**Background**

A firm that rents out warehouse equipment wants a driverless under-ride robot: it drives under a rack of totes, lifts it off its feet, carries it and sets it down. Hired units change site often, get knocked by pallet trucks and are rarely handled with care. The firm expects 200 a year, each with one rack. The robots work indoors on dry concrete at 5 to 40 °C and find their way by the code labels already on customers' floors.

**Goals**

- Lift and carry 300 kg, rack included, with the load's centre up to 150 mm ahead or astern of the middle and 100 mm aside.
- Raise the rack's feet at least 40 mm off the floor within 10 s.
- Travel at 1 m/s with full load, and start on a 5 % slope.
- Stop within 1.5 m of seeing a person ahead.
- Run 8 hours on a charge.
- Let a fitter change a drive wheel or the battery at the customer's site in 20 minutes, with hand tools.

**Constraints**

- The rack holds two stock totes, 540 × 300 × 237 mm and 520 × 230 × 280 mm (length, width, height). With the rack standing on the floor, the totes' bottoms are no higher than 450 mm, for easy picking.
- Robot and rack turn on the spot in a 1.3 m aisle.
- Floors are uneven by up to 8 mm, in gentle waves without sharp steps. The drive must keep its grip there, full or empty.
- Robot and empty rack together weigh at most 180 kg, for the delivery van's tail lift.
- Safety follows ISO 3691-4.
- Making one robot with its rack should cost about 10,000 euros.

## Design

**What the load asks for**

I allow 120 kg for the robot, so 420 kg rolls. With a rolling resistance of 0.02, starting up 5 % at 0.3 m/s² takes 420 × (9.81 × 0.07 + 0.3) = 414 N. The lift raises 300 kg and about 11 kg of its own plate and rods: 3.05 kN. Two off-centre cases size the lift. A load 100 mm aside tips it with 2943 N × 0.1 m = 294 Nm. A load 150 mm ahead puts most of the weight on the front of the plate.

**Keeping the totes low**

The 450 mm limit leaves little height for robot, plate, rack frame and deck. A scissor lift needs its folded height under the plate, just where batteries and electronics must go. A turntable adds another layer, and the whole robot can turn instead. I choose two ball screws on the centre line, 612 mm apart, with four 25 mm guide rods beside them. The top cover is 331.5 mm high, and the totes stand at 427 mm when the rack is down.

**One motor for two screws**

Two motors could drive the screws, but if one stops the plate jams, and a second servo and gearbox cost money. One 200 W servo therefore turns both. A 4:1 gearbox and a 24-tooth pinion drive a 246-tooth slewing ring, which turns a 60-tooth gear on each ball nut. The screws rise without turning. The ring's open middle leaves room for drives, computer and safety parts, on a 410 mm panel.

The reduction is 4 × 60 / 24 = 10. On a 5 mm lead, 0.64 Nm × 10 × 0.8 × 2π / 0.005 m gives 6.4 kN, twice the weight. With the load 150 mm ahead, the front nut carries 2943 × 456 / 612 = 2.2 kN. That takes about 2 Nm, or 33 N at the gear's 60 mm pitch radius, so nylon gears will do. Steel spacers take their screws' clamping force, because nylon creeps. Ball screws run backwards under load, so the motor has a brake.

The rods take the 294 Nm in bending. With the load 150 mm ahead as well, each front rod takes up to 294 × 456 / 612 / 2 = 110 Nm, or 71 MPa in a 25 mm bar. The bronze bushes are 133 mm long to bear that moment. The plate's screws float in their holes and are tightened last, with the lift down, so the plate does not pull rods and screws out of line.

**Grip on a wavy floor**

Two drive wheels on the middle axle let the robot turn in its own length; steered wheels would add motors. On a stiff six-wheeled frame, however, a hump under a caster lifts the drive wheels. Springs would press them down with much the same force full or empty. I join each drive wheel to a front caster by a pivoted rocker, so the wheel's share follows the load.

The pivot lies 140 mm ahead of the axle. With a centred load, the pivots take 300 / 440 of the weight and the wheels 130 / 270 of that: a third. That is about 1350 N, or 675 N of grip at a friction of 0.5. Moving the pivot to 120 mm would give the wheels 40 %. But with the load 150 mm ahead, the rear casters would then lift at less than half the braking that lifts them now, which I estimate at 0.9 m/s².

Each wheel has a 400 W servo and a 20:1 right-angle gearbox: 1.27 × 20 × 0.9 = 23 Nm. Two of them pull 613 N on 150 mm wheels. At 3000 rpm the robot does 1.18 m/s. The motors lie along the robot and leave the middle free for the floor camera. The hub is a cup over the gearbox's nose, so the tyre runs over the bearings. Load ahead and aside puts 1.3 kN on one wheel; the gearbox is rated for 4 kN.

**Stopping without nodding**

The scanner and stop buttons call for a monitored ramp of 0.6 m/s², which keeps the rear casters down on level floor. From 1.18 m/s that takes 1.16 m, plus 0.18 m for 0.15 s of reaction. If power fails, the spring brakes close at once. With the load far ahead, the body then nods onto firm polyurethane buffers, 15 mm high, above the rockers' front ends. Contact strips behind the floating bumper and a rubber edge at the rear cover close contact.

Two more strips lie on the top cover, under the lift plate's outer rim and round its opening, and stop the lift. Without them the lowered plate would stop 4 mm above the cover and pinch. They are 15 mm high, because the ball screws' heads reach 14 mm below the plate and would catch a finger before a lower strip did. Plate and rack stand 15 mm higher to make room. At 10 mm/s the lift runs on 1.5 mm in 0.15 s of reaction, and the strips yield 4 mm.

**Frame and skins for 200 a year**

The chassis is S235 plate, 4 to 8 mm thick, laser-cut with tabs and slots so that it locates itself for welding. Pivot holes are reamed in line afterwards. A separate 6 mm lift base has the holes for guides, ring and pinion seat reamed in one jig.

Moulded covers would need large tools for 200 sets, so the cost aim decides for 1.5 mm sheet steel round the front, sides and rear, laser-cut, then bent or rolled and powder coated. Flats between the front's radii suit the rolls. The black chin and the silver pieces at the front are sintered nylon, without tools.

The weight limit speaks for an aluminium lift plate: at 12 mm it weighs 6.3 kg, and steel of that size would weigh 18.5 kg.

**A rack that can be mended**

A welded tube rack is stiff, but one bent leg scraps it. This one is 30 × 30 mm aluminium profile with screwed brackets, so the hirer replaces a single bar. Its legs leave 740 mm for the 540 mm robot. Two cross bars rest on rubber strips over the lifting screws. The rack's feet are screwed out by 5 mm, so that the lowered lift passes 12.5 mm under the rack; 7.5 mm would be too little where floors vary by 8 mm.

**Power and cables**

The pack holds 48 V × 20 Ah = 960 Wh, or 120 W over 8 hours. Nothing electric rides on the lift plate. Only the wheel motors' cables flex, and they hang free near the rocker pivots.

**Building and mending it**

The chassis is welded and coated, then takes rockers, casters, bumper, scanner and nose. The lift is built on the bench and set down on two dowels and ten M8 screws. Panel, battery, covers, plate and hatch follow.

For a wheel, the fitter jacks the robot, removes seven screws and the side cover, unplugging its leads on the right, then four M6 screws. For the battery, it is four screws and the safety edge's plug for the tail cover, and four screws for the pack, which unplugs itself as it slides out.

**Check against the brief**

- 300 kg: met on lifting force, 6.4 kN against 3.05 kN. With the load ahead and aside, the bushes add friction, about 1 kN at a coefficient of 0.15, and the M10 joints between front rods and plate must pass on the 110 Nm; to be tested, once their preload is worked out.
- Feet 40 mm clear in 10 s: met, 47 mm, and the full 60 mm stroke takes 6 s.
- 1 m/s: met on level floors, 1.18 m/s at the motors' rated speed. Slopes are held to 0.4 m/s, as below, which the firm has yet to accept.
- 5 % start: met with a centred load, 613 N against 414 N. With the load 150 mm astern it needs a friction near 0.5; to be tested, and the tyre changed if it slips.
- Stop in 1.5 m: met on a level floor by calculation, 1.34 m. Down a 5 % slope with the load far ahead, the rear casters may lift; to be tested. The slope alone takes 0.49 of the 0.9 m/s² that lifts them, and the 15 mm that the contact strips add to the plate's height take a little more. That leaves less than 0.41 m/s², and on an estimate, so on slopes the safety controller keeps a second set of limits: a monitored ramp of 0.2 m/s² and at most 0.4 m/s, which stops the robot in 2 s and 0.4 + 0.06 = 0.46 m. The site's map marks the slopes, and the computer calls up that set before each one.
- 8 hours: missed in unbroken travel at full load and 1 m/s. That takes 82 W at the wheels, 91 W before the gearboxes, and 30 W for computer, scanner, cameras and screen: 121 W of the 120 W, without motor losses and lifting. With pauses and empty runs it is to be tested; the firm must state their share, or the pack must grow.
- 20-minute changes: to be tested.
- Totes' height: met, 427 mm. Both fit, 540 × 530 mm in 740 × 740 mm.
- 1.3 m aisle: met, the rack's corners sweep 1.14 m.
- 8 mm unevenness: missed, for want of stronger casters and of springs. The rockers allow 10 mm, but the body stands on four points, so one rear caster may hang clear and, with the load astern, leave the other more than its 200 kg rating. With its wheel swung forward, that caster would bear (300 × 290 + 120 × 140) / 400 = 260 kg, so all four must be rated for 300 kg, which the model's are not. A caster has to be found that is 95 mm high and swivels in the base plate's 116 mm openings, where the front wheels now have about 3 mm to spare; a larger one needs new openings and seats. With the load astern and aside, the weight lies beyond the line from one rocker to the opposite rear caster, so the other rocker may hang clear and lose its grip: pivots and rear casters need springs, so that all four follow the floor. The grip with the load aside is to be tested.
- 180 kg: estimated at 147 kg; to be weighed.
- ISO 3691-4: to be assessed, and with it whether the map may choose the limits on slopes. Slow travel and a sounder reduce the risk of a pinch under the plate but do not remove it, so the contact strips there must stop the lift. That is to be tested, most of all beside the guide bushes, where the rods' flanges come down to 2.5 mm and catch a finger without pressing the strips: they need a guard.
- Cost: not costed. Sheet covers, a single lift motor and stock profile serve it.
- 5 to 40 °C and knocks from pallet trucks: not shown; the heat under the covers and the strength of legs and bumper have to be worked out.

Other weak spots stay open. In a power-failure stop with the load far ahead, the front trim may brush the floor and must sit higher, and a front caster may briefly carry more than 200 kg, so the front ones need the higher rating too. The bumper gives only 5 mm, so the robot creeps at 0.05 m/s where the scanner's field is muted. It still runs on 7.5 mm in 0.15 s, so the bumper must give more. The lift gears are reached only with plate and top cover off; the firm is to be asked about that.

Without the stronger casters, the springs, the guards at the bushes, the softer bumper and the gentler braking on slopes, no robot may be released.

design.py (build123d, millimetres) builds the pieces and their assembly, and ends with product, the parts list, where each made piece names the folder of its shop programs. Its other words: bodies: what moves as one, the first standing still; joins: how the copies of a body hold; joints: a tree, each at 0 in the pose drawn; stops: copies that meet at the end of a range; couples: gears, screws, belts and cables; rolls: how it runs on the floor; cables: drawn only; order: each copy with the way it comes from, and how far; show: about six seconds of the product at work; along: threaded on before the wire is fixed; carries: the load of its use; yearly: how many are made in a year; spec: the ratings, loads, sizes and flows of such a product; drives: what moves each axis; tools: tool points with their payload. Part 1 of 4:

FILE: design.py
"""Under-ride lifting robot for 300 kg, with the rack and the totes that it carries. Forward is -y; its right side is -x."""
import math
from functools import cache

from build123d import *


def both(*points):
    """Each point on the right (-x) and on the left (+x)."""
    return [(side * x, y) for x, y in points for side in (-1, 1)]


def grid(x, y):
    return both((x, -y), (x, y))


def polar(r, angle):
    return r * math.cos(math.radians(angle)), r * math.sin(math.radians(angle))


def circle_of(pcd, count, first=0):
    return [polar(pcd / 2, first + 360 * k / count) for k in range(count)]


def around(centres, points):
    return [(a + x, b + y) for a, b in centres for x, y in points]


SIDES = (-1, 1)
PITCH = {3: 0.5, 4: 0.7, 5: 0.8, 6: 1, 8: 1.25, 10: 1.5}
CLEAR = {3: 3.4, 4: 4.5, 5: 5.5, 6: 6.6, 8: 9, 10: 11}

# Body
WIDTH, LENGTH, CLEARANCE, SKIN, SEAM = 540, 850, 20, 1.5, 0.5
FRONT_R, CORNER_R, LAND, END_LAND = 1000, 40, 3, 4  # the rolls need a short flat between two radii
REAR_R = 70
FRONT_HALF = math.degrees(math.asin((WIDTH / 2 - CORNER_R) / math.hypot(FRONT_R - CORNER_R, LAND)) - math.atan2(LAND, FRONT_R - CORNER_R))
CORNER_Y = -LENGTH / 2 + FRONT_R - polar(FRONT_R - CORNER_R, FRONT_HALF)[0] + polar(LAND, FRONT_HALF)[1]
FRONT_END, REAR_END = CORNER_Y + END_LAND, LENGTH / 2 - REAR_R - END_LAND
BUMPER_TOP, NOSE_Z, FASCIA_TOP, SLOT_Z, BAND_Z, SLOT_END = 75, 77, 164, 178, 205, -287
FASCIA_T, FASCIA_END, FASCIA_LEAN, FASCIA_R = 2, 30, 7, 12  # it ends 30 degrees round the corner
CHEEK_T, CHEEK_END, CHIN = 2.5, 45, 9
TRIM_HALF, TRIM_CREASE, TRIM_PROUD, TRIM_LIP, TRIM_WALL = 184, 102, 32, 22, 3
TRIM_SCREWS, CHIN_SCREW, BUMPER_SCREW_UP = (-125, -45, 45, 125), 210, 11
SONARS, SONAR_Z, PANEL_THREAD = (-90, -30, 30, 90), 123, 16
LAMP_X, LAMP_Z, BEZEL_W, BEZEL_PROUD = 163, 120, 6, 3
LAMP_OUTLINE = [(-56, -17), (-21, -41), (54, -29), (55, 42), (-30, 27)]
LAMP_SCREWS = [(-48.5, -16.5), (49, -25), (49, 36)]
LENS_Z, LENS_T, LAMP_BACK, LAMP_BOARD_Z = -6, 2, -9, -11.5
LED_D, LED_CENTRE, LEDS = 8, (21, 2), [(x, y) for y in (-7, 7) for x in (-16, 0, 16)]
LAMP_BOARD, LAMP_BOARD_HOLES, BOARD_T, LED_LEADS, LAMP_PLUG = (52, 40), [(0, -15.5), (0, 15.5)], 1.6, [(-1.27, 0), (1.27, 0)], (8, 0)
CHARGE_AT, CHARGE_WINDOW, SOCKET_AT = (-20, 155), (68, 77), (-109, 116)
START_AT, RESET_AT, RELEASE_AT = BUTTONS = [(189, 290), (189, 229), (231, 78)]  # start, reset of the safety stop, brake release
INSULATOR, CHARGE_STUDS, PAD, PADS = (96, 84, 8), grid(41, 30), (60, 30, 5), [(0, -19), (0, 19)]
RIB_TABS, STAY_Z, STAY_HALF = (-245, -150, -50, 50, 150, 245), 80, 90
TERMINAL_T, TERMINAL_L, TERMINAL_D, PAD_NUT_T = 0.8, 18, 5, 2.5  # ring terminals of the pads
COVER_FLANGE, TOP_T, LUG, LUG_YS, LUG_Z = 26, 3, (28, 24, 4), (-215, 130, 330), 40  # the side covers are screwed on from the side
GUARD, GUARD_POSTS, GUARD_POST_L, CLINCH_HOLE, CLINCH_M4_HOLE = (400, 94), grid(100, 35), 14, 4.2, 5.4
HATCH, HATCH_T, HATCH_LAP, HATCH_SCREWS = (292, 384), 2, 15, both((139, -170), (139, 0), (139, 170))  # over the electrical panel
REAR_Z, ANTENNA_X, SCREEN_HOLE, SCREEN_SCREWS = 270, 95, (114, 78), grid(63, 36)
STOPS, MAIN_SWITCH_AT, MAIN_SWITCH_L, MOUNT_THREAD = both((165, 296)), (-165, 240), 45, 22  # on the rear cover, clear of the rack
RACK_CAMERA, RACK_CAMERA_SCREWS, RACK_LENS_D = (44, 44, 26), grid(16, 16), 16  # looks up through the hatch and the lift plate
EDGE, EDGE_BEVEL = (396, 25, 50), (42, 16)  # it stands out beyond the stop buttons and the main switch, and inside the turning circle
EDGE_Z, EDGE_STUD_X, EDGE_LEAD_X, TAIL_POSTS, TAIL_POST_L = 42, 150, 185, both((158, 80), (158, 160)), 25

PLATE_T, HEAVY_T, BUMPER_ROOM = 5, 8, 6
SMALL_DOWEL, SMALL_DOWEL_SEAT, SMALL_DOWEL_HOLE, DOWEL_SLOT = (6, 12), 5.97, 6.03, 1
DIAMOND_HEAD, DIAMOND_LAND = (5.96, 5), 1  # the wheel's dowel
TAB, TAB_L, SHORT_TAB_L, EAR_H, TAB_PLAY = 4, 30, 20, 12, 0.2  # the plates locate one another by tabs and ears, for welding
BASE_TOP, DECK_Z, DECK_T = CLEARANCE + PLATE_T, 206, 6
DECK_TOP, RAIL_Z = DECK_Z + DECK_T, DECK_Z - HEAVY_T
SPINE_X, SPINE_FRONT, SPINE_REAR, MID_Y = 122, -345, LENGTH / 2 - SKIN - TAIL_POST_L - PLATE_T, 66
CHARGE_WAY, CHARGE_WAY_D, EDGE_LEAD_D = (-49, 160), 30, 8
SIDE_WAY, SIDE_WAYS, MIDDLE_WAY, MIDDLE_WAYS = (60, 70, 12), both((80, 120)), (40, 20, 8), [(0, 70)]  # for cables, in the front bulkhead
SPINE_OUT, RAIL_X, RAIL_W = SPINE_X + PLATE_T, SPINE_X + PLATE_T / 2, 20
RAIL_BOLTS, DOWEL_Y, BULKHEAD_W = (-268, -110, 120, 245, 370), 0, 274
SPINE_TABS, FRONT_TABS, MID_TABS, REAR_TABS = (110, 360), (-95, 95), (-70, 70), (-148, 148)
POST_X, POST_W, POST_L = 230, 60, 115
COVER_TOP = DECK_TOP + POST_L + SKIN
BAND_POSTS, REAR_POSTS, SIDE_POST_X, SIDE_POST_YS = both((90, -405), (240, -370)), both((125, 406), (238, 372)), 255, (-300, -110, 110, 300)
COVER_POSTS = BAND_POSTS + REAR_POSTS + both(*[(SIDE_POST_X, y) for y in SIDE_POST_YS])
NOSE_POSTS, NOSE_POST_L, SOCKET_WAY = both((60, -385), (245, -352)), 150, 14
WING_AT, WING_ANGLE, WING_L, WING_H = (140, SPINE_FRONT), 23.5, 135, DECK_Z - SEAM - (SLOT_Z - SKIN)
BOBBINS, BOBBIN_H, BOBBIN_THREAD, BUMPER_RIB_T, STRIP_T = [(0, -395), *both((150, -383))], 15, 6, 3, 10
STRIP_W, STRIP_GAP, STRIP_Z = 15, 1, BASE_TOP + BOBBIN_H + BUMPER_RIB_T / 2
STRIP_POST_X, STRIP_POST_Y, STRIP_POST_L = 210, -362, 28  # a strip faces outward at each corner of the bumper
SCANNER, SCANNER_HOOD, SCANNER_Y, SCANNER_Z = (80, 80, 36), (66, 80), -381, 138
SCANNER_ROOM, HOOD_WAY, HOOD_NECK, FLOOR_RIM = 2, 60, 30, 6  # the scanner reaches through the front bulkhead, and its hood up to the front bearing
SCANNER_SCREWS, SCANNER_BRACKET_SCREWS, SCANNER_HOLE = [(-20, -24), (20, 16)], both((22, 112)), SCANNER_HOOD[0] + 2 * SCANNER_ROOM
CAMERA_Z, CAMERA_SCREWS, CAMERA_FEET, SOUNDER_AT, SOUNDER_SCREWS = 120, grid(22, 22), both((28, -57), (28, -75)), (-60, -280), both((37, 0))
BATTERY, BATTERY_SCREWS = (230, 312, 118), both((135, 60), (135, 118))
SLIDE, SLIDE_AT, SLIDE_SCREWS = (32, 300, 5), both((104, 240)), [(-6, -130), (-6, 0), (-6, 130)]
GUIDE_H, GUIDE_PLAY, GUIDE_LEAD = 15, 0.5, (3, 30)  # the lip of each slide steers the pack
CONNECTOR, CONNECTORS, CONNECTOR_SCREWS, CONNECTOR_TAIL = (36, 20), both((50, 85)), both((28, 0)), 13  # the pack plugs itself in as it slides home
DIODES, DIODES_AT, DIODE_SCREWS = (50, 56, 25), (-98, 146), [(0, -33), (0, 33)]  # on the right spine

WHEEL_D, WHEEL_W, HUB_D, TRACK, WHEEL_RATIO = 150, 50, 134, 440, 20
AXLE_Z, HUB_X, HUB_RIM, HUB_WEB, HUB_HOLE_D, HUB_HOLES = WHEEL_D / 2, TRACK / 2 - WHEEL_W / 2, 8, 8, 24, circle_of(84, 6)
# the body stands on the pivots and the rear casters: the rated load may lie 150 ahead or astern of the middle, and 100 aside
# the drive wheels carry a third of the weight; if the spring brakes close at speed with the load far ahead, the body nods onto the front buffers
ROCKER_X, ROCKER_T, PIVOT_Y, PIN_D, BUSH_D, BOSS_D = 178, 10, -140, 20, 23, 36
TIE_Y, TIE_Z, TIE_H = PIVOT_Y + 13, 110, 22  # over the motors, astern of their plugs
BUSH_FLANGE, END_PLAY, SHIM_T, PIN_X, PIN_L = 1.5, 0.6, 0.5, 120, 126  # the shims are picked to suit the welded chassis
BOSS_L = POST_X - SPINE_OUT - 2 * (BUSH_FLANGE + END_PLAY)
KEEPER_T, KEEPER_Z, KEEPER_SCREWS = 4, 6, both((16, 17))
ROCK, HORN_R, BUFFER_H, BUFFER_STUD, BUFFER_YS = 2.8, 15, 15, 10, (0, -265)
BUFFERS = both(*[(ROCKER_X + ROCKER_T / 2, y) for y in BUFFER_YS])
GEARBOX_PILOT, GEARBOX_SCREWS, GEARBOX_ELBOW, GEARBOX_INPUT, GEARBOX_NOSE = 60, circle_of(70, 4, 45), 92, 65, (58, 46)
OUTPUT_D, OUTPUT_Z, OUTPUT_PILOT, OUTPUT_BORE, OUTPUT_SCREWS, OUTPUT_DOWEL = 50, 53, 3, 25, circle_of(40, 4, 45), [(20, 0)]  # output flange ISO 9409-1-40-4-M6
MOTOR_SCREWS, MOTOR_FLANGE, MOTOR_SHAFT, WHEEL_MOTOR_L, LIFT_MOTOR_L = circle_of(70, 4, 45), 8, 14, 140, 115  # 60 mm servo flange
MOTOR_SOCKETS, MOTOR_SOCKET_Y = {"motor": 45, "encoder": 12}, 42  # from the motor's tail, and from its axis
CLAMP_SEAT = Plane((10.5, -4, 11), (1, 0, 0), (0, -1, 0))  # screw of a gearbox's clamping hub
CASTER_X, CASTER_Y, CASTER_H, CASTER_D, TRAIL, CASTER_SCREWS = 190, 280, 95, 63, 20, grid(40, 30)  # 80 x 60 caster plate
FRONT_CASTER_Y, FRONT_CASTER_ROOM = -290, 116
CASTERS = both((CASTER_X, FRONT_CASTER_Y), (CASTER_X, CASTER_Y))

# Lift
LIFT_DOWN, LIFT_UP, PLATE, PAD_T, ROD_X, ROD_D = 38, 27, (444, 710, 12), 2, 155, 25
PLATE_Z, FLANGE, HEAD = 386, (62, 9), (120, 36, 14)
PLATE_EYE = [size + 8 for size in HATCH]  # the hatch comes out through it
PLATE_STRIP, STRIP_LEADS = 15, [(157.5, 142), (157.5, 100), (214.5, 100)]  # contact strips on the top cover, under the plate's rims, and the holes for their leads
OVERTRAVEL, EYE_BOLTS, GRIP_W = 2.5, grid(186, 235), 74  # the robot is hoisted by M10 eye bolts, with the plate on its upper stops
MODULE, RING_TEETH, NUT_TEETH, PINION_TEETH, BACKLASH, LEAD, LIFT_RATIO = 2, 246, 60, 24, 0.15, 5, 4
STATION_Y = MODULE * (RING_TEETH + NUT_TEETH) / 2
STATIONS, RODS = [(0, -STATION_Y), (0, STATION_Y)], grid(ROD_X, STATION_Y)
PINION_BEARING, SEAT_TURN = -73, 120
PINION_AT = polar(MODULE * (RING_TEETH + PINION_TEETH) / 2, PINION_BEARING)
PINION_TURN = PINION_BEARING + 180 - (0.5 - PINION_BEARING * RING_TEETH / 360) % 1 * 360 / PINION_TEETH
BEARING, BEARING_Z, HOUSING_D, HOUSING_PILOT, HOUSING_SCREWS, RETAINER_T = (45, 75, 23), 218, 105, 80, circle_of(90, 4, 45), 5  # bearing 3009
SLEEVE_Z, NUT_Z, NUT_D, NUT_FLANGE, NUT_FLATS = 207, 264, 36, (58, 10), 44  # ball nut 2005
NUT_SCREWS = [polar(47 / 2, end + angle) for end in (0, 180) for angle in (-45, 0, 45)]  # DIN 69051-5 form B
GEAR_Z, GEAR_W, GEAR_RECESS, CLAMP_T, PINION_HUB = 271, 19, 3, 2, 8
NYLON_BACKLASH, SPACER_D = 0.4, 10  # nylon swells, and creeps under a screw that has no spacer
SCREW_D, SCREW_L, SCREW_END, HEAD_SCREWS = 20, 177, 15, both((45, 0))
RING_Z, RING_H, RING_BORE, RING_POSTS, RING_POST_D = 269, 20, 420, circle_of(440, 6, 30), 14
PILOT_PLAY, POST_PILOT, SEAT_DOWELS = 0.04, (10, 5), [(-41, -9), (41, 9)]  # every gear and guide is located in the lift base by a pilot or by dowels
SEAT_H, SEAT_LID, SEAT_FOOT, SEAT_SCREWS, LIFT_PILOT, LIFT_GEARBOX_L = 50, 8, 10, both((44, 0)), 40, 75
LIFT_GEARBOX_Z, LIFT_GEARBOX_SCREWS, SEAT_HOLES = DECK_TOP + SEAT_H - SEAT_LID, circle_of(52, 4, 45), circle_of(52, 4, 45 - SEAT_TURN)
SEAT_BOLTS, SEAT_PINS = ([tuple(Vector(PINION_AT) + Vector(at).rotate(Axis.Z, SEAT_TURN))[:2] for at in points] for points in (SEAT_SCREWS, SEAT_DOWELS))
BUSHING_D, BUSHING_L, BUSHING_SCREWS, FLANGE_RECESS = 40, 127, circle_of(51, 4, 45), 4  # plain guide bush
ROD_Z = DECK_Z - LIFT_UP
ROD_L, ROD_THREAD = PLATE_Z - FLANGE[1] + FLANGE_RECESS - ROD_Z, 22
CAP_SCREWS, CAP_H, CAP_WALL, CAP_RIM = both((48, 0)), 56, 2.5, (78.5, 0.8)
COLLAR_D, COLLAR_L, COLLAR_RIM = 32, 20, (38, 4)
SWITCH_X, SWITCH_GAP, SWITCH_SET, SWITCH_L = -186, 1, 4, 45
SWITCH_ZS = [ROD_Z - COLLAR_L + rise for rise in (OVERTRAVEL - LIFT_DOWN, COLLAR_RIM[1] + LIFT_UP - OVERTRAVEL)]  # they see the rim before each hard stop
SWITCH_FACE_X, SWITCH_BRACKET_SCREWS = -ROD_X - COLLAR_RIM[0] / 2 - SWITCH_GAP, around([(SWITCH_X - 16, STATION_Y)], [(0, -8), (0, 8)])

PANEL_D, PANEL_T, PANEL_POSTS, PANEL_POST_L = 410, 3, grid(160, 75), 10
PANEL_TOP = DECK_TOP + PANEL_POST_L + PANEL_T
REAR_WAY, FRONT_WAY, WAY = 44, -84, (216, 24, 10)  # the two cable slots
DRIVES, DRIVE_SCREWS, DRIVE_H = [(-84, -20), (0, -20), (84, -20)], [(0, -46), (0, 46)], 36
DIN_Y, DIN_H, DIN_SCREWS, DIN_STEP, DIN_HALF = 108, 7.5, both((110, 0)), 40, 45  # top-hat rail 35 x 7.5, EN 60715
BREAKER_X, FUSE_X, CONTACTOR_XS, TERMINAL_X, CONVERTER_X, SAFETY_X, END_CLAMP_X = -108, -85, (-61.5, -24.5), 7, 38.5, 91.5, 130
DRIVE_SOCKETS = {"supply": (14, 6), "motor": (-14, 6), "encoder": (14, -14), "limits": (29, -30), "bus in": (28, 26), "bus out": (-28, 26)}
SAFE_SOCKET, CHOPPER_AT = (26, 47, 15), (165, 0)  # the safety lead's socket is on each drive's rear face
COMPUTER_AT, COMPUTER_SCREWS, COMPUTER_H = (-43, -136), both((52, 0)), 45
COMPUTER_SOCKETS = [*[(x, 0) for x in range(-39, 40, 13)], *[(x, 22) for x in range(-39, 0, 13)]]
BOARD_AT, BOARD, BOARD_HOLES, BOARD_POST_L = (66, -136), (80, 60), grid(36, 26), 8
NOSE_PLUGS = [(9 * k, 23) for k in range(-3, 4)]  # sounder, right lamp, four sensors, left lamp
BODY_PLUGS = [(10.5 * k - 27, -23) for k in range(6)]  # two limit switches, their lead to the lift drive, start button, supply, bus
BOARD_Z = PANEL_TOP - PANEL_T + BOARD_POST_L
PANEL_LANE, REAR_LANE, FLANK_LANE, LANE_PITCH, LANE_UP = -145, -90, -221.5, 5, 5  # where leads lie side by side in their clamps
PANEL_CLAMPS, DECK_CLAMPS = [(PANEL_LANE, -40), (PANEL_LANE, 40)], [(REAR_LANE, STATION_Y), (FLANK_LANE, -60), (FLANK_LANE, 60)]

# Rack and totes
PROFILE, PROFILE_CORE, PROFILE_R, RACK_X, RACK_Y, RACK_DECK_T = 30, 6.8, 2, 385, 385, 20
T_SLOT = [(4.1, 15), (4.1, 12.8), (8.25, 12.8), (8.25, 10), (4.25, 6)]  # slot 8
RACK_Z = PLATE_Z + PLATE[2] + PAD_T
RACK_DECK_Z = RACK_Z + PROFILE
GUARD_Z = RACK_DECK_Z + RACK_DECK_T
HANDRAIL_Z, LOW_RAIL_Z, FOOT_Z, FRONT_LEG_Y, MIDDLE_LEG_Y, PROFILE_THREAD = 553, 58, 23, -220, 0, 24
RACK_RAIL_L, CROSS_L, LOW_RAIL_L = 2 * RACK_Y + PROFILE, 2 * RACK_X - PROFILE, RACK_Y - FRONT_LEG_Y - PROFILE
BIG_BRACKET, SMALL_BRACKET, BRACKET_WALL, SLOT_LIP = (58, 28, 38), (28, 20, 18), 4, PROFILE / 2 - T_SLOT[1][1]  # leg, width, screw from the corner
FRONT_TOTE, REAR_TOTE, TOTE_WALL, TOTE_RIB = (540, 300, 237), (520, 230, 280), 2.5, 14
FRONT_TOTE_AT, REAR_TOTE_AT, REAR_TOTE_TURN = (0, -148), (6, 140), -5


# ---------------------------------------------------------------- features

ON_BASE = (Align.CENTER, Align.CENTER, Align.MIN)
CENTRE = ((0, 0),)


def rod(d, z0, z1, at=CENTRE, mode=Mode.ADD):
    with Locations(*[(x, y, z0) for x, y in at]):
        Cylinder(d / 2, z1 - z0, align=ON_BASE, mode=mode)


def bore(d, z0, z1, at=CENTRE):
    rod(d, z0, z1, at, Mode.SUBTRACT)


def block(x, y, z0, z1, at=CENTRE, mode=Mode.ADD):
    with Locations(*[(a, b, z0) for a, b in at]):
        Box(x, y, z1 - z0, align=ON_BASE, mode=mode)


def holes(d, at=CENTRE):
    with Locations(*at):
        Circle(d / 2, mode=Mode.SUBTRACT)


def windows(x, y, r, at=CENTRE):
    with Locations(*at):
        RectangleRounded(x, y, r, mode=Mode.SUBTRACT)


def tabs(width, height, at):
    with Locations(*at):
        Rectangle(width, height)


def slots(width, height, at):
    """Room for tabs of that size."""
    with Locations(*at):
        Rectangle(width + 2 * TAB_PLAY, height + 2 * TAB_PLAY, mode=Mode.SUBTRACT)


def countersinks(m, places, depth=None):
    """For ISO 10642 heads."""
    with Locations(*places):
        CounterSinkHole(CLEAR[m] / 2, 1.12 * m, depth, counter_sink_angle=90)


def blind_thread(m, depth, places):
    """Tapped to depth, and drilled two pitches further."""
    with Locations(*places):
        Hole(m / 2, depth)
        Hole((m - PITCH[m]) / 2, depth + 2 * PITCH[m])


def polygon(points, r=0):
    """A face through the points, with its corners rounded."""
    with BuildSketch() as face:
        with BuildLine():
            FilletPolyline(*points, radius=r, close=True) if r else Polyline(*points, close=True)
        make_face()
    return face.sketch


def symmetric(half):
    """An outline from its half at +x."""
    return [*half, *[(-x, y) for x, y in reversed(half) if x]]


def half_section(outside, inside=(), edge=0.5, z=0):
    """Half the section of a turned piece, from its steps (diameter, length) upward from z. Outer corners are chamfered."""
    def line(steps):
        tops = [z + sum(length for _, length in steps[:k]) for k in range(len(steps) + 1)]
        return [(d / 2, top) for k, (d, _) in enumerate(steps) for top in tops[k:k + 2]]
    outer = line(outside)
    points, broken = outer + line(inside or [(0, outer[-1][1] - z)])[::-1], []
    for a, b, c in zip(points[-1:] + points, points, points[1:] + points[:1]):
        a, b, c = Vector(a), Vector(b), Vector(c)
        if edge and b.X and (b - a).cross(c - b).Z > 0:
            broken += [b + (a - b).normalized() * edge, b + (c - b).normalized() * edge]
        else:
            broken.append(b)
    return Plane.XZ * polygon(broken)


def walk(run, inset=0):
    """The edges of a bent sheet's section, inset to the left. A run is (start, heading, steps); a step is a flat length, or (angle, radius) for a bend."""
    (x, y), heading, steps = run
    at, edges = Vector(x, y), []
    for step in steps:
        left = Vector(polar(1, heading + 90))
        if isinstance(step, tuple):
            angle, radius = step
            centre = at + left * math.copysign(radius, angle)
            swing = lambda point, part: centre + (point - centre).rotate(Axis.Z, angle * part)
            edges.append(Edge.make_three_point_arc(*[swing(at + left * inset, part) for part in (0, 0.5, 1)]))
            at, heading = swing(at, 1), heading + angle
        else:
            ahead = at + Vector(polar(step, heading))
            edges.append(Edge.make_line(at + left * inset, ahead + left * inset))
            at = ahead
    return edges


def bent_section(run, t):
    under, over = walk(run), walk(run, t)
    face = Face(Wire([*under, Edge.make_line(under[-1] @ 1, over[-1] @ 1), *over, Edge.make_line(over[0] @ 0, under[0] @ 0)]))
    return face if face.normal_at().Z > 0 else -face


def front_run(out=0, land=END_LAND, end=90):
    """Across the front, to so many degrees round each corner."""
    corner = (end - FRONT_HALF, CORNER_R + out)
    start = Vector(CORNER_R - WIDTH / 2, CORNER_Y) + Vector(polar(CORNER_R + out, -90 - end)) - Vector(polar(land, -end))
    return (start.X, start.Y), -end, [land, corner, LAND, (2 * FRONT_HALF, FRONT_R + out), LAND, corner, land]


REAR_RUN = (WIDTH / 2, REAR_END), 90, [END_LAND, (90, REAR_R), WIDTH - 2 * REAR_R, (90, REAR_R), END_LAND]


def plan(inset=0, nose_back=0):
    """The body's outline from above."""
    (x, y), heading, steps = front_run()
    side = REAR_END + END_LAND - CORNER_Y - nose_back
    return Face(Wire(walk(((x, CORNER_Y + nose_back), heading, [*steps[1:-1], side, *REAR_RUN[2][1:-1], side]), inset)))


def front_face(x, z, out=0):
    """The tangent plane on the curved front, its normal pointing out."""
    sin = x / FRONT_R
    normal = Vector(sin, -math.sqrt(1 - sin * sin))
    return Plane(Vector(0, FRONT_R - LENGTH / 2, z) + normal * (FRONT_R + out), (-normal.Y, normal.X, 0), normal)


def corner_face(side, angle, z=0):
    """The tangent plane on a front corner, so many degrees round it from straight ahead."""
    normal = Vector(polar(1, side * angle - 90))
    return Plane(Vector(side * (WIDTH / 2 - CORNER_R), CORNER_Y, z) + normal * CORNER_R, (-normal.Y, normal.X, 0), normal)


def gear_outline(teeth, backlash=BACKLASH):
    """Involute teeth of 20 degrees, one of them on +x."""
    pitch = MODULE * teeth / 2
    base, root, tip = pitch * math.cos(math.radians(20)), pitch - 1.25 * MODULE, pitch + MODULE
    involute = lambda r: math.sqrt((r / base) ** 2 - 1) - math.acos(base / r) if r > base else 0
    half = lambda r: math.degrees((math.pi * MODULE / 2 - backlash) / (2 * pitch) + involute(pitch) - involute(r))
    flank = [(root, half(root) + math.degrees(0.3 / root)), *[(r, half(r)) for r in (root + 0.5, pitch, tip)]]
    edges = []
    for k in range(teeth):
        rise, fall, after = ([polar(r, 360 * n / teeth + way * a) for r, a in flank] for n, way in ((k, -1), (k, 1), (k + 1, -1)))
        edges += [Edge.make_line(*rise[:2]), Edge.make_three_point_arc(*rise[1:]), Edge.make_line(rise[3], fall[3]),
                  Edge.make_three_point_arc(*fall[:0:-1]), Edge.make_line(fall[1], fall[0]), Edge.make_line(fall[0], after[0])]
    return Face(Wire(edges))


# ---------------------------------------------------------------- covers

def lamp_outline(side, inset):
    with BuildSketch() as outline:
        add(polygon([(side * x, y) for x, y in LAMP_OUTLINE][::side]))
        if inset:
            offset(amount=-inset, kind=Kind.INTERSECTION)
        fillet(outline.vertices(), max(7 - inset, 1.5))
    return outline.sketch


def cut_front_openings(z0):
    for side in SIDES:
        extrude(front_face(side * LAMP_X, LAMP_Z - z0) * lamp_outline(side, 1.3), 6, both=True, mode=Mode.SUBTRACT)
    with Locations(*[front_face(x, SONAR_Z - z0) for x in SONARS]):
        Cylinder((PANEL_THREAD + 0.3) / 2, 12, mode=Mode.SUBTRACT)


def make_front_band():
    with BuildPart() as band:
        extrude(bent_section(front_run(), SKIN), COVER_TOP - BAND_Z)
    return band.part


def make_nose():
    with BuildPart() as nose:
        extrude(bent_section(front_run(), SKIN), SLOT_Z - NOSE_Z)
        cut_front_openings(NOSE_Z)
    return nose.part


FASCIA_RUN = front_run(FASCIA_T, end=FASCIA_END + 6)


def make_fascia():
    height = FASCIA_TOP - NOSE_Z
    with BuildPart() as fascia:
        extrude(bent_section(FASCIA_RUN, FASCIA_T), height)
        for side in SIDES:
            with BuildSketch(corner_face(side, FASCIA_END)) as end:
                with BuildLine():
                    FilletPolyline((side * FASCIA_LEAN, 0), (0, height), (-side * 20, height), radius=FASCIA_R)
                    Polyline((-side * 20, height), (-side * 20, height + 5), (side * 60, height + 5), (side * 60, 0), (side * FASCIA_LEAN, 0))
                make_face()
            extrude(amount=40, both=True, mode=Mode.SUBTRACT)
        cut_front_openings(NOSE_Z)
    return fascia.part


BUMPER_RUN = front_run(land=2 * SEAM, end=87)  # it ends short of the side covers, to give way by 5


def make_bumper():
    with BuildPart() as bumper:
        extrude(bent_section(BUMPER_RUN, SKIN), BUMPER_TOP - CLEARANCE)
        for d, at in ((4, TRIM_SCREWS), (2.6, (-CHIN_SCREW, CHIN_SCREW))):
            with Locations(*[front_face(x, BUMPER_SCREW_UP) for x in at]):
                Cylinder(d / 2, 6, mode=Mode.SUBTRACT)
    return bumper.part


def make_left_cheek():
    """The black facing of half the bumper, with a chin that sweeps up toward the corner."""
    height = BUMPER_TOP - CLEARANCE
    with BuildPart() as cheek:
        extrude(plan(nose_back=-CHIN), height)
        with BuildSketch(Plane.XZ):
            add(polygon([(TRIM_HALF + SEAM, 0), (WIDTH / 2, 0), (WIDTH / 2, height), (WIDTH / 2 - 12, height), (TRIM_HALF + SEAM, TRIM_LIP - 6)]))
        extrude(amount=LENGTH, mode=Mode.INTERSECT)
        extrude(plan(-CHEEK_T), height)
        extrude(plan(), height, mode=Mode.SUBTRACT)
        end = corner_face(1, CHEEK_END)
        with BuildSketch():
            add(polygon([(SEAM / 2, CORNER_Y), (SEAM / 2, -LENGTH), end.from_local_coords((0, 0, 100)), (WIDTH / 2 - CORNER_R, CORNER_Y)]))
        extrude(amount=height, mode=Mode.INTERSECT)
        with Locations(*[front_face(x, BUMPER_SCREW_UP) for x in TRIM_SCREWS if x > 0]):
            Cylinder(2, 8, mode=Mode.SUBTRACT)
        with Locations(front_face(CHIN_SCREW, BUMPER_SCREW_UP)):
            Cylinder(0.85, 13, mode=Mode.SUBTRACT)
    return cheek.part


def make_right_cheek():
    left = make_left_cheek()
    with BuildPart() as cheek:
        add(left)
        mirror(about=Plane.YZ, mode=Mode.REPLACE)
    return cheek.part


def trim_body(wall):
    """The trim's form, cut to shape from above, from the side and from ahead; with a wall, the room inside it."""
    height, tip, back = BUMPER_TOP - CLEARANCE, -LENGTH / 2 - TRIM_PROUD, -LENGTH / 2 + 40
    with BuildPart() as body:
        with BuildSketch(mode=Mode.PRIVATE) as top_view:
            add(polygon(symmetric([(TRIM_CREASE, tip), (TRIM_HALF, tip + 38), (TRIM_HALF, back)])))
            if wall:
                offset(amount=-wall, kind=Kind.INTERSECTION)
            fillet(top_view.vertices().sort_by(Axis.Y)[:2], 30 - wall)
        extrude(Pos(0, 0, wall) * top_view.sketch, height - 2 * wall)
        with BuildSketch(Plane.YZ.offset(-WIDTH / 2)):
            with BuildLine():
                scoop = RadiusArc((tip - 2 + wall, TRIM_LIP - 2 - wall), (tip + 27 + wall, height + 1 - wall), -90)
                Polyline(scoop @ 1, (back + 5, height + 1 - wall), (back + 5, -1), (tip - 2 + wall, -1), scoop @ 0)
            make_face()
        extrude(amount=WIDTH, mode=Mode.INTERSECT)
        with BuildSketch(Plane.XZ):
            add(polygon(symmetric([(TRIM_HALF + 5, -5), (TRIM_HALF + 5, TRIM_LIP - 3 - 1.4 * wall), (TRIM_HALF - 36, height + 5 - 1.4 * wall)])))
        extrude(amount=LENGTH, mode=Mode.INTERSECT)
    return body.part


def make_trim():
    outside, room = trim_body(0), trim_body(TRIM_WALL)
    bosses = [front_face(x, BUMPER_SCREW_UP, CHEEK_T) for x in TRIM_SCREWS]
    with BuildPart() as trim:
        add(outside)
        add(room, mode=Mode.SUBTRACT)
        with Locations(*bosses):
            with Locations((0, -2.5, 5)):
                Box(9, 14, 18)
        extrude(plan(-CHEEK_T), BUMPER_TOP, mode=Mode.SUBTRACT)
        with Locations(*bosses):
            Cylinder(1.4, 22, mode=Mode.SUBTRACT)
    return trim.part


def front_cylinder(out, mode):
    """The curved front, in a lamp's own coordinates."""
    with Locations((0, 0, -FRONT_R)):
        Cylinder(FRONT_R + out, 200, rotation=(90, 0, 0), mode=mode)


def lamp_bezel(side):
    screws = [(side * x, y) for x, y in LAMP_SCREWS]
    with BuildPart() as bezel:
        extrude(lamp_outline(side, 0), 8, both=True)
        front_cylinder(FASCIA_T, Mode.SUBTRACT)
        extrude(Pos(0, 0, LENS_Z + LENS_T) * lamp_outline(side, 1.6), 12)
        front_cylinder(FASCIA_T + BEZEL_PROUD, Mode.INTERSECT)
        extrude(lamp_outline(side, BEZEL_W), 10, both=True, mode=Mode.SUBTRACT)
        rod(5, LENS_Z + LENS_T, 2.5, screws)
        bore(1.7, LENS_Z, 1.5, screws)
    return bezel.part


def make_left_bezel():
    return lamp_bezel(1)


def make_right_bezel():
    return lamp_bezel(-1)


def make_lens():
    with BuildPart() as lens:
        with BuildSketch():
            add(lamp_outline(1, 1.6))
            holes(6, LAMP_SCREWS)
            holes(LED_D + 0.4, around([LED_CENTRE], LEDS))
        extrude(amount=LENS_T)
    return lens.part


def lamp_housing(side):
    centre = [(side * LED_CENTRE[0], LED_CENTRE[1])]
    with BuildPart() as housing:
        extrude(Pos(0, 0, LAMP_BACK) * lamp_outline(side, -1.5), -LAMP_BACK)
        front_cylinder(-SKIN, Mode.INTERSECT)
        extrude(Pos(0, 0, LENS_Z) * lamp_outline(side, 1.3), 10, mode=Mode.SUBTRACT)
        extrude(Pos(0, 0, LAMP_BACK + 2) * lamp_outline(side, BEZEL_W), 10, mode=Mode.SUBTRACT)
        rod(6, LAMP_BOARD_Z, LENS_Z, around(centre, LAMP_BOARD_HOLES))
        bore(1.7, LAMP_BOARD_Z, LENS_Z, around(centre, LAMP_BOARD_HOLES))
        bore(LED_D + 0.5, LAMP_BACK, LENS_Z, around(centre, LEDS))
        bore(2.6, LAMP_BACK, LENS_Z, [(side * x, y) for x, y in LAMP_SCREWS])
    return housing.part


def make_left_lamp_housing():
    return lamp_housing(1)


def make_right_lamp_housing():
    return lamp_housing(-1)


def make_lamp_board():
    with BuildPart() as board:
        with BuildSketch():
            Rectangle(*LAMP_BOARD)
            holes(2.7, LAMP_BOARD_HOLES)
            holes(0.9, around(LEDS, LED_LEADS))
        extrude(amount=BOARD_T)
    return board.part


def cover_rib(inner_edge, thickness, openings, half=WIDTH):
    """A former inside a curved cover: the body's outline beyond an inner edge. It is stitch welded at its tabs."""
    y_end = math.copysign(LENGTH, inner_edge[0][1])
    with BuildPart() as rib:
        with BuildSketch():
            with Locations(*[(x, 0) for x in RIB_TABS]):
                Rectangle(14, LENGTH)
            add(plan(SKIN), mode=Mode.INTERSECT)
            add(plan(SKIN + 2))
            add(polygon(symmetric([*inner_edge, (half, inner_edge[-1][1]), (half, y_end)])), mode=Mode.INTERSECT)
            for d, at in openings:
                holes(d, at)
        extrude(amount=thickness)
    return rib.part


def make_band_rib():
    return cover_rib([(110, -392), (225, -358), (228, FRONT_END)], SKIN, [(CLEAR[5], BAND_POSTS)])


def make_nose_rib():
    return cover_rib([(35, -412), (45, -373), (75, -373), (100, -392), (200, -378), (232, -342)], SKIN, [(CLEAR[5], NOSE_POSTS), (SCANNER_HOLE, [(0, SCANNER_Y)])])


def make_nose_stay():
    """Takes a knock on the nose's lower edge into the two inner standoffs."""
    x, y = NOSE_POSTS[1]
    return cover_rib([(x, y - 4 - SEAM)], BUMPER_RIB_T, [], STAY_HALF)


def make_bumper_rib():
    """Its edge presses the front strip; pushed aside, a finger presses the strip at that corner."""
    edge, finger = SPINE_FRONT - PLATE_T - STRIP_T - STRIP_GAP, STRIP_POST_X + STRIP_T + STRIP_GAP
    inboard, ahead, tip = STRIP_POST_X - PLATE_T - BUMPER_ROOM, STRIP_POST_Y - STRIP_POST_L / 2 - BUMPER_ROOM, STRIP_POST_Y + 6
    inner_edge = [(125, edge), (inboard, edge - 4), (inboard, ahead), (finger, ahead), (finger, tip), (finger + 11, tip), (finger + 15, edge - 4)]
    return cover_rib(inner_edge, BUMPER_RIB_T, [(CLEAR[6], BOBBINS), (22, NOSE_POSTS[:2])])


def make_rear_rib():
    return cover_rib([(150, 393), (222, 360), (225, REAR_END)], SKIN, [(CLEAR[5], REAR_POSTS)])


WING_RUN = (-5, 0), 0, [5, (90, 2 * SKIN), WING_H - 2 * SKIN]
WING_END = around([WING_AT], [polar(WING_L, WING_ANGLE)])[0]


def slot_floor_outline():
    wall = SPINE_FRONT - PLATE_T - SEAM
    with BuildSketch() as outline:
        add(plan(SKIN + 0.3))
        add(polygon(symmetric([(WING_AT[0] + 2, wall), WING_AT, WING_END, (WIDTH / 2, WING_END[1] - 12), (WIDTH / 2, -LENGTH)])), mode=Mode.INTERSECT)
        with Locations((0, SCANNER_Y)):
            Circle(SCANNER_HOLE / 2 + FLOOR_RIM)
        holes(CLEAR[5], NOSE_POSTS)
        holes(SCANNER_HOLE, [(0, SCANNER_Y)])
    return outline.sketch


def make_slot_floor():
    """Floor of the scanner slot, with the slot's back walls folded up at both sides."""
    with BuildPart() as floor:
        extrude(slot_floor_outline(), SKIN)
        wing = Plane((*WING_AT, 0), (*polar(1, WING_ANGLE + 90), 0), (*polar(1, WING_ANGLE), 0))
        extrude(wing * bent_section(WING_RUN, SKIN), WING_L)
        mirror(about=Plane.YZ)
    return floor.part


SIDE_RUN = (COVER_FLANGE, COVER_TOP - CLEARANCE), 180, [COVER_FLANGE - 2 * SKIN, (90, 2 * SKIN), COVER_TOP - CLEARANCE - 2 * SKIN]


def side_cover(side):
    """Its section lies in XY, and z runs along the robot."""
    wall = Plane((0, -CLEARANCE, 0), (0, 0, side), (-side, 0, 0))
    with BuildPart() as cover:
        extrude(Pos(0, 0, side * (FRONT_END + SEAM)) * bent_section(SIDE_RUN, SKIN), side * (REAR_END - FRONT_END - 2 * SEAM))
        with BuildSketch(wall):
            with Locations((CORNER_Y, (SLOT_Z + BAND_Z) / 2)):
                RectangleRounded(2 * (SLOT_END - CORNER_Y), BAND_Z - SLOT_Z, 2)
            with Locations(*[(y, LUG_Z) for y in LUG_YS]):
                Circle(CLEAR[4] / 2)
            if side < 0:
                with Locations(CHARGE_AT):
                    RectangleRounded(*CHARGE_WINDOW, 2)
                with Locations(*around([CHARGE_AT], CHARGE_STUDS)):
                    Circle(2)
                with Locations(SOCKET_AT, *BUTTONS):
                    Circle((PANEL_THREAD + 0.3) / 2)
        extrude(amount=2 * SKIN, both=True, mode=Mode.SUBTRACT)
        with Locations(*[(WIDTH / 2 - SIDE_POST_X, COVER_TOP - CLEARANCE, side * y) for y in SIDE_POST_YS]):
            Cylinder(CLEAR[5] / 2, 4 * SKIN, rotation=(90, 0, 0), mode=Mode.SUBTRACT)
    return cover.part


def make_right_cover():
    return side_cover(-1)


def make_left_cover():
    return side_cover(1)


def rear_face(z0):
    return Plane.XZ.offset(-LENGTH / 2).shift_origin((0, LENGTH / 2, -z0))


def make_rear_cover():
    with BuildPart() as cover:
        extrude(bent_section(REAR_RUN, SKIN), COVER_TOP - SLOT_Z)
        with BuildSketch(rear_face(SLOT_Z)):
            with Locations((0, REAR_Z)):
                RectangleRounded(*SCREEN_HOLE, 2)
            for d, at in ((CLINCH_HOLE, around([(0, REAR_Z)], SCREEN_SCREWS)), (MOUNT_THREAD + 0.3, [*STOPS, MAIN_SWITCH_AT]), (PANEL_THREAD + 0.3, both((ANTENNA_X, REAR_Z)))):
                with Locations(*at):
                    Circle(d / 2)
        extrude(amount=SKIN, mode=Mode.SUBTRACT)
    return cover.part


def make_tail_cover():
    with BuildPart() as cover:
        extrude(bent_section(REAR_RUN, SKIN), SLOT_Z - SEAM - CLEARANCE)
        with BuildSketch(rear_face(CLEARANCE)):
            with Locations(*TAIL_POSTS, *both((EDGE_STUD_X, EDGE_Z))):
                Circle(CLEAR[5] / 2)
            with Locations((EDGE_LEAD_X, EDGE_Z)):
                Circle(EDGE_LEAD_D / 2)
            with Locations((0, 140)), GridLocations(16, 0, 13, 1):
                SlotOverall(40, 5, rotation=90)
        extrude(amount=SKIN, mode=Mode.SUBTRACT)
    return cover.part


def make_top_cover():
    with BuildPart() as cover:
        with BuildSketch():
            add(plan())
            holes(CLEAR[5], COVER_POSTS)
            holes(BUSHING_D + 4, RODS)
            holes(EDGE_LEAD_D, STRIP_LEADS)
            windows(HEAD[0] + 4, HEAD[1] + 4, 14, STATIONS)
            holes(CLINCH_HOLE, around(STATIONS, GUARD_POSTS))
            windows(*[size - 2 * HATCH_LAP for size in HATCH], 10)
            holes(CLINCH_M4_HOLE, HATCH_SCREWS)
        extrude(amount=TOP_T)
    return cover.part


def make_hatch():
    """Comes out through the lift plate, and opens the way to every unit on the panel."""
    with BuildPart() as hatch:
        with BuildSketch():
            RectangleRounded(*HATCH, 12)
            holes(CLEAR[4], HATCH_SCREWS)
            holes(RACK_LENS_D + 1)
            holes(CLEAR[3], RACK_CAMERA_SCREWS)
        extrude(amount=HATCH_T)
    return hatch.part


def make_gear_guard():
    """Hangs under the top cover's openings, and keeps fingers and dirt from the lift's gears."""
    with BuildPart() as guard:
        with BuildSketch():
            RectangleRounded(*GUARD, 12)
            holes(SCREW_D + 3)
            holes(BUSHING_D + 3, both((ROD_X, 0)))
            holes(CLEAR[3], GUARD_POSTS)
        extrude(amount=SKIN)
    return guard.part


PAD_R, PAD_PLAY = 4, 0.4


def make_charge_insulator():
    length, width, thickness = INSULATOR
    with BuildPart() as insulator:
        with BuildSketch():
            RectangleRounded(length, width, 5)
            holes(CLEAR[4], CHARGE_STUDS)
            holes(CLEAR[5], PADS)
        extrude(amount=thickness)
        with BuildSketch(Plane.XY.offset(thickness)):
            with Locations(*PADS):
                RectangleRounded(PAD[0] + PAD_PLAY, PAD[1] + PAD_PLAY, PAD_R)
        extrude(amount=-PAD[2], mode=Mode.SUBTRACT)
    return insulator.part


def make_charge_pad():
    with BuildPart() as pad:
        with BuildSketch():
            RectangleRounded(*PAD[:2], PAD_R)
        extrude(amount=PAD[2])
        countersinks(5, [(0, 0, PAD[2])])
    return pad.part


# ---------------------------------------------------------------- rack and totes

@cache
def profile_section():
    with BuildSketch() as section:
        RectangleRounded(PROFILE, PROFILE, PROFILE_R)
        with PolarLocations(0, 4):
            add(polygon(symmetric(T_SLOT)), mode=Mode.SUBTRACT)
        holes(PROFILE_CORE)
    return section.sketch


def profile(length, tapped_ends=(), cross_holes=(), key_holes=()):
    with BuildPart() as bar:
        extrude(profile_section(), length)
        for z in tapped_ends:
            bore(8, z - PROFILE_THREAD, z + PROFILE_THREAD)
        for z in cross_holes:
            with Locations((0, 0, z)):
                Cylinder(CLEAR[8] / 2, PROFILE, rotation=(0, 90, 0), mode=Mode.SUBTRACT)
        for z in key_holes:
            with Locations((0, 0, z)):
                Cylinder(KEY_HOLE / 2, PROFILE, rotation=(90, 0, 0), mode=Mode.SUBTRACT)
    return bar.part


RACK_RAIL_HOLES, RACK_KEY_HOLES, KEY_HOLE = [RACK_RAIL_L / 2 + y for _, y in STATIONS], [PROFILE / 2, RACK_RAIL_L - PROFILE / 2], 6
RACK_POST_HOLES = [RACK_DECK_T + PROFILE / 2]

def make_rack_rail():
    return profile(RACK_RAIL_L, cross_holes=RACK_RAIL_HOLES, key_holes=RACK_KEY_HOLES)


def make_handrail():
    return profile(RACK_RAIL_L)


def make_cross_bar():
    return profile(CROSS_L, tapped_ends=(0, CROSS_L))


def make_side_guard():
    return profile(2 * RACK_Y - PROFILE)


def make_rack_post():
    return profile(HANDRAIL_Z - RACK_DECK_Z, tapped_ends=(0,), cross_holes=RACK_POST_HOLES)


def make_rack_leg():
    return profile(RACK_Z - LOW_RAIL_Z, tapped_ends=(0,))


def make_rack_strut():
    return profile(RACK_Z - LOW_RAIL_Z - PROFILE)


def make_low_rail():
    return profile(LOW_RAIL_L)


def make_rack_deck():
    x, y, notch_x, notch_y = RACK_X + 14, RACK_Y + 5, RACK_X - 17, RACK_Y - 17
    with BuildPart() as deck:
        with BuildSketch() as outline:
            Rectangle(2 * x, 2 * notch_y)
            Rectangle(2 * notch_x, 2 * y)
            fillet(outline.vertices(), 6)
        extrude(amount=RACK_DECK_T)
    return deck.part


def make_corner_bracket(leg, width, screw):
    wall = BRACKET_WALL
    with BuildPart() as bracket:
        extrude(polygon([(0, 0), (leg, 0), (leg, wall), (wall, leg), (0, leg)]), width / 2, both=True)
        extrude(polygon([(wall, wall), (leg, wall), (wall, leg)]), width / 2 - 3, both=True, mode=Mode.SUBTRACT)
        with Locations(Plane((screw, 0, 0), z_dir=(0, 1, 0)), Plane((0, screw, 0), z_dir=(1, 0, 0))):
            bore(CLEAR[6], 0, wall)
    return bracket.part


def make_slot_nut():
    """Hammer nut for slot 8; z = 0 is the profile's face."""
    with BuildPart() as nut:
        rod(16, -SLOT_LIP - 2.7, -SLOT_LIP)
        block(16, 7.8, -7, 0, mode=Mode.INTERSECT)
        rod(7.7, -7, -0.3)
        bore(6, -7, 0)
    return nut.part


def make_end_cap():
    with BuildPart() as cap:
        with BuildSketch():
            RectangleRounded(PROFILE, PROFILE, PROFILE_R)
        extrude(amount=3)
        rod(PROFILE_CORE + 0.06, -8, 0)
    return cap.part


def make_levelling_foot():
    with BuildPart() as foot:
        revolve(Plane.XZ * polygon([(0, 0), (15, 0), (15, 4), (6, 13), (6, 17), (4, 17), (4, 48), (0, 48)]), Axis.Z)
    return foot.part


def make_tote(length, width, height):
    """Stacking tote: a rim, a belt and a foot rib all round, upright ribs, and a grip under the belt at each end."""
    x, y = length - 2 * TOTE_RIB, width - 2 * TOTE_RIB
    with BuildPart() as tote:
        with BuildSketch():
            RectangleRounded(x, y, 10)
        extrude(amount=height)
        for z, thick in ((height - 8, 8), (height - 40, 3), (12, 3)):
            with BuildSketch(Plane.XY.offset(z)):
                RectangleRounded(length, width, 16)
            extrude(amount=thick)
        block(3, width, 12, height, both((length / 2 - 22, 0), (length / 2 - 80, 0), (55, 0)))
        block(length, 3, 12, height, [(0, side * (width / 2 - a)) for side in SIDES for a in (22, 55)])
        block(3, width - 110, height - 62, height - 37, both((length / 2 - 1.5, 0)))
        with BuildSketch(Plane.XY.offset(TOTE_WALL)):
            RectangleRounded(x - 2 * TOTE_WALL, y - 2 * TOTE_WALL, 8)
        extrude(amount=height, mode=Mode.SUBTRACT)
    return tote.part


# ---------------------------------------------------------------- chassis

SLIDE_TAPS = [(x + side * a, y + b) for side, (x, y) in zip(SIDES, SLIDE_AT) for a, b in SLIDE_SCREWS]
BASE_TAPS = {4: [*CAMERA_FEET, *around([SOUNDER_AT], SOUNDER_SCREWS), *SLIDE_TAPS], 5: NOSE_POSTS}
LUG_X = WIDTH / 2 - SKIN - LUG[2]


def make_base_plate():
    """The wheels come off sideways through its open bays, and the lift motor drops through its window."""
    wheel_x, corner_x = TRACK / 2 + WHEEL_W / 2 + 6, WIDTH / 2 - 10
    bay = [(52, 52), (184, 52), (184, 84), (WIDTH, 84), (WIDTH, -84), (POST_X, -84), (POST_X, FRONT_CASTER_Y + 64), (wheel_x, FRONT_CASTER_Y + 39), (wheel_x, -328),
           (231, -344), (SPINE_OUT + 2, -344), (SPINE_OUT + 2, -215), (52, -215)]
    corner = [(WIDTH / 2, -340), (corner_x, -350), (corner_x, -366), (corner_x - 25, -395), (WIDTH / 2, -395)]  # room for the bumper to give sideways
    with BuildPart() as base:
        with BuildSketch():
            add(plan(SKIN + SEAM, BUMPER_ROOM))
            for side in SIDES:
                add(polygon([(side * x, y) for x, y in bay], 5), mode=Mode.SUBTRACT)
                add(polygon([(side * x, y) for x, y in corner]), mode=Mode.SUBTRACT)
            holes(FRONT_CASTER_ROOM, CASTERS[:2])
            holes(124, CASTERS[2:])
            holes(70)
            holes(8, [SOUNDER_AT, *around([SOUNDER_AT], circle_of(30, 6))])
            windows(130, 230, 20, [(0, SLIDE_AT[0][1])])
            windows(86, 100, 10, [(73, -248)])
            slots(PLATE_T, TAB_L, both(*[(RAIL_X, y) for y in SPINE_TABS]))
            for xs, y in ((FRONT_TABS, SPINE_FRONT - PLATE_T), (MID_TABS, MID_Y), (REAR_TABS, SPINE_REAR)):
                slots(TAB_L, PLATE_T, [(x, y + PLATE_T / 2) for x in xs])
            slots(HEAVY_T, TAB_L, both((POST_X + HEAVY_T / 2, PIVOT_Y)))
            slots(PLATE_T, SHORT_TAB_L, both((STRIP_POST_X - PLATE_T / 2, STRIP_POST_Y)))
            slots(LUG[2], SHORT_TAB_L, both(*[(LUG_X + LUG[2] / 2, y) for y in LUG_YS]))
            for m, at in BASE_TAPS.items():
                holes(m, at)
        extrude(amount=PLATE_T)
        countersinks(6, [Plane((x, y, 0), z_dir=(0, 0, -1)) for x, y in BOBBINS])
    return base.part


EAR_Z, DIODE_TAPS = RAIL_Z - EAR_H / 2, around([DIODES_AT], DIODE_SCREWS)


def make_spine():
    """Drawn in the robot's y and z. The gearbox passes through its arch. Beside the battery it is welded from outside."""
    with BuildPart() as spine:
        with BuildSketch():
            add(polygon([(SPINE_FRONT, BASE_TOP), (SPINE_REAR, BASE_TOP), (SPINE_REAR, RAIL_Z), (SPINE_FRONT, RAIL_Z)]))
            tabs(TAB_L, 2 * TAB, [(y, BASE_TOP) for y in SPINE_TABS])
            tabs(2 * TAB, EAR_H, [(SPINE_FRONT, EAR_Z), (SPINE_REAR, EAR_Z)])
            slots(PLATE_T, EAR_H, [(y, EAR_Z) for y in (PIVOT_Y, MID_Y + PLATE_T / 2, CASTER_Y)])
            slots(TAB_L, HEAVY_T, [(CASTER_Y, CASTER_H + HEAVY_T / 2)])
            slots(PLATE_T, TIE_H, [(TIE_Y, TIE_Z + TIE_H / 2 + TAB_PLAY)])
            windows(96, 200, 40, [(0, 30)])
            windows(30, 16, 4, [(y, RAIL_Z) for y in (*RAIL_BOLTS, DOWEL_Y)])
            windows(120, 110, 20, [(160, 110)])
            windows(66, 110, 20, [(-292, 110)])
            windows(40, 44, 15, [(-225, 145)])
            windows(50, 44, 15, [(PIVOT_Y - 70, 62), (345, 145), (290, 62), (355, 62)])
            holes(CHARGE_WAY_D, [CHARGE_WAY])
            holes(PIN_D, [(PIVOT_Y, AXLE_Z)])
            holes(4, DIODE_TAPS)
        extrude(amount=PLATE_T)
    return spine.part


RAIL_TAPS, RAIL_DOWEL, DOWEL_SEAT = [(0, y) for y in RAIL_BOLTS], [(0, DOWEL_Y)], 7.97


def make_top_rail():
    with BuildPart() as rail:
        with BuildSketch():
            with Locations((0, (SPINE_FRONT + SPINE_REAR) / 2)):
                Rectangle(RAIL_W, SPINE_REAR - SPINE_FRONT)
            holes(8, RAIL_TAPS)
            holes(DOWEL_SEAT, RAIL_DOWEL)
        extrude(amount=HEAVY_T)
    return rail.part


def end_wall(width, feet):
    """Stands in the base plate on its tabs; the spines' ears drop into its notches."""
    with Locations((0, (BASE_TOP + DECK_Z) / 2)):
        Rectangle(width, DECK_Z - BASE_TOP)
    tabs(TAB_L, 2 * TAB, [(x, BASE_TOP) for x in feet])
    slots(PLATE_T, 2 * (HEAVY_T + EAR_H), both((RAIL_X, DECK_Z)))


def make_front_bulkhead():
    with BuildPart() as wall:
        with BuildSketch():
            end_wall(BULKHEAD_W, FRONT_TABS)
            windows(*SIDE_WAY, SIDE_WAYS)
            windows(*MIDDLE_WAY, MIDDLE_WAYS)
            holes(8, [(PINION_AT[0] + CLAMP_SEAT.origin.X, LIFT_GEARBOX_Z - LIFT_GEARBOX_L + CLAMP_SEAT.origin.Z)])  # for the key to the lift motor's clamp
            windows(SCANNER[0] + 2 * SCANNER_ROOM, SCANNER[2] + 2 * SCANNER_ROOM, SCANNER_ROOM, [(0, SCANNER_Z + SCANNER[2] / 2)])
            windows(HOOD_WAY, 2 * (DECK_Z - SCANNER_Z), SCANNER_ROOM, [(0, DECK_Z)])
            holes(5, SCANNER_BRACKET_SCREWS)
        extrude(amount=PLATE_T)
    return wall.part


CONNECTOR_TAPS = around(CONNECTORS, CONNECTOR_SCREWS)


def make_mid_bulkhead():
    with BuildPart() as wall:
        with BuildSketch():
            with Locations((0, (BASE_TOP + RAIL_Z) / 2)):
                Rectangle(2 * SPINE_X, RAIL_Z - BASE_TOP)
            tabs(TAB_L, 2 * TAB, [(x, BASE_TOP) for x in MID_TABS])
            tabs(2 * TAB, EAR_H, both((SPINE_X, EAR_Z)))
            windows(190, 56, 20, [(0, 146)])
            windows(CONNECTOR[0] + 2, CONNECTOR[1] + 2, 2, CONNECTORS)
            holes(4, CONNECTOR_TAPS)
        extrude(amount=PLATE_T)
    return wall.part


def make_rear_frame():
    with BuildPart() as frame:
        with BuildSketch():
            end_wall(340, REAR_TABS)
            windows(BATTERY[0] + 4, 2 * (SLIDE[2] + BATTERY[2] + 4), 4, [(0, BASE_TOP)])
            holes(5, BATTERY_SCREWS + TAIL_POSTS)
        extrude(amount=PLATE_T)
    return frame.part


POST_TAPS = around([(0, AXLE_Z)], KEEPER_SCREWS)


def make_pivot_post():
    with BuildPart() as post:
        with BuildSketch():
            with Locations((0, (BASE_TOP + RAIL_Z) / 2)):
                Rectangle(POST_W, RAIL_Z - BASE_TOP)
            tabs(TAB_L, 2 * TAB, [(0, BASE_TOP)])
            slots(PLATE_T, EAR_H, [(0, EAR_Z)])
            holes(PIN_D, [(0, AXLE_Z)])
            holes(6, POST_TAPS)
        extrude(amount=HEAVY_T)
    return post.part


WEB_W, WEB_H = POST_X - SPINE_OUT, RAIL_Z - CASTER_H - HEAVY_T


def make_web():
    """Hangs by its ears, and sets the gap between spine and pivot post."""
    with BuildPart() as web:
        with BuildSketch():
            Rectangle(WEB_W, WEB_H)
            tabs(WEB_W + 2 * TAB, EAR_H, [(0, (WEB_H - EAR_H) / 2)])
            holes(55, [(0, 4)])
            windows(34, 12, 4, [(0, -WEB_H / 2)])
        extrude(amount=PLATE_T)
    return web.part


def make_tie_bar():
    """Goes through both spines, and keeps the pivots' load from spreading them."""
    with BuildPart() as tie:
        block(2 * (SPINE_X + TAB), TIE_H, 0, PLATE_T)
    return tie.part


def caster_plate(inboard, tab=False):
    with BuildPart() as plate:
        with BuildSketch() as outline:
            add(polygon([(-inboard, -42), (52, -42), (52, 42), (-inboard, 42)]))
            fillet(outline.vertices().filter_by(lambda v: abs(v.X) < 55), 8)
            if tab:
                tabs(2 * TAB, TAB_L, [(-inboard, 0)])
            holes(8, CASTER_SCREWS)
        extrude(amount=HEAVY_T)
    return plate.part


def make_caster_shelf():
    return caster_plate(CASTER_X - SPINE_OUT, tab=True)


def upright(length, height, thickness, taps=()):
    """A small plate that stands on the base plate."""
    with BuildPart() as plate:
        with BuildSketch():
            Rectangle(length, height, align=(Align.CENTER, Align.MIN))
            tabs(SHORT_TAB_L, 2 * TAB, CENTRE)
            if taps:
                holes(4, taps)
        extrude(amount=thickness)
    return plate.part


def make_strip_post():
    return upright(STRIP_POST_L, STRIP_Z + STRIP_W / 2 + 1 - BASE_TOP, PLATE_T)


LUG_HOLE = [(0, LUG_Z - BASE_TOP)]


def make_cover_lug():
    return upright(*LUG, LUG_HOLE)


# ---------------------------------------------------------------- rockers and wheels

def make_caster_pad():
    return caster_plate(52)


ROCKER_BOLTS, ROCKER_BOSS_HOLE = around([(-PIVOT_Y, 0)], GEARBOX_SCREWS), BOSS_D + 0.2
ROCKER_SOLE = 39  # a flat under the axle, for the vise's jaw


def horn(y):
    """The centre of the horn that meets the buffer at y, when the rocker has turned through its range."""
    arm, rise = y - PIVOT_Y, DECK_Z - BUFFER_H - HORN_R - AXLE_Z
    return arm, (rise - abs(arm) * math.sin(math.radians(ROCK))) / math.cos(math.radians(ROCK))
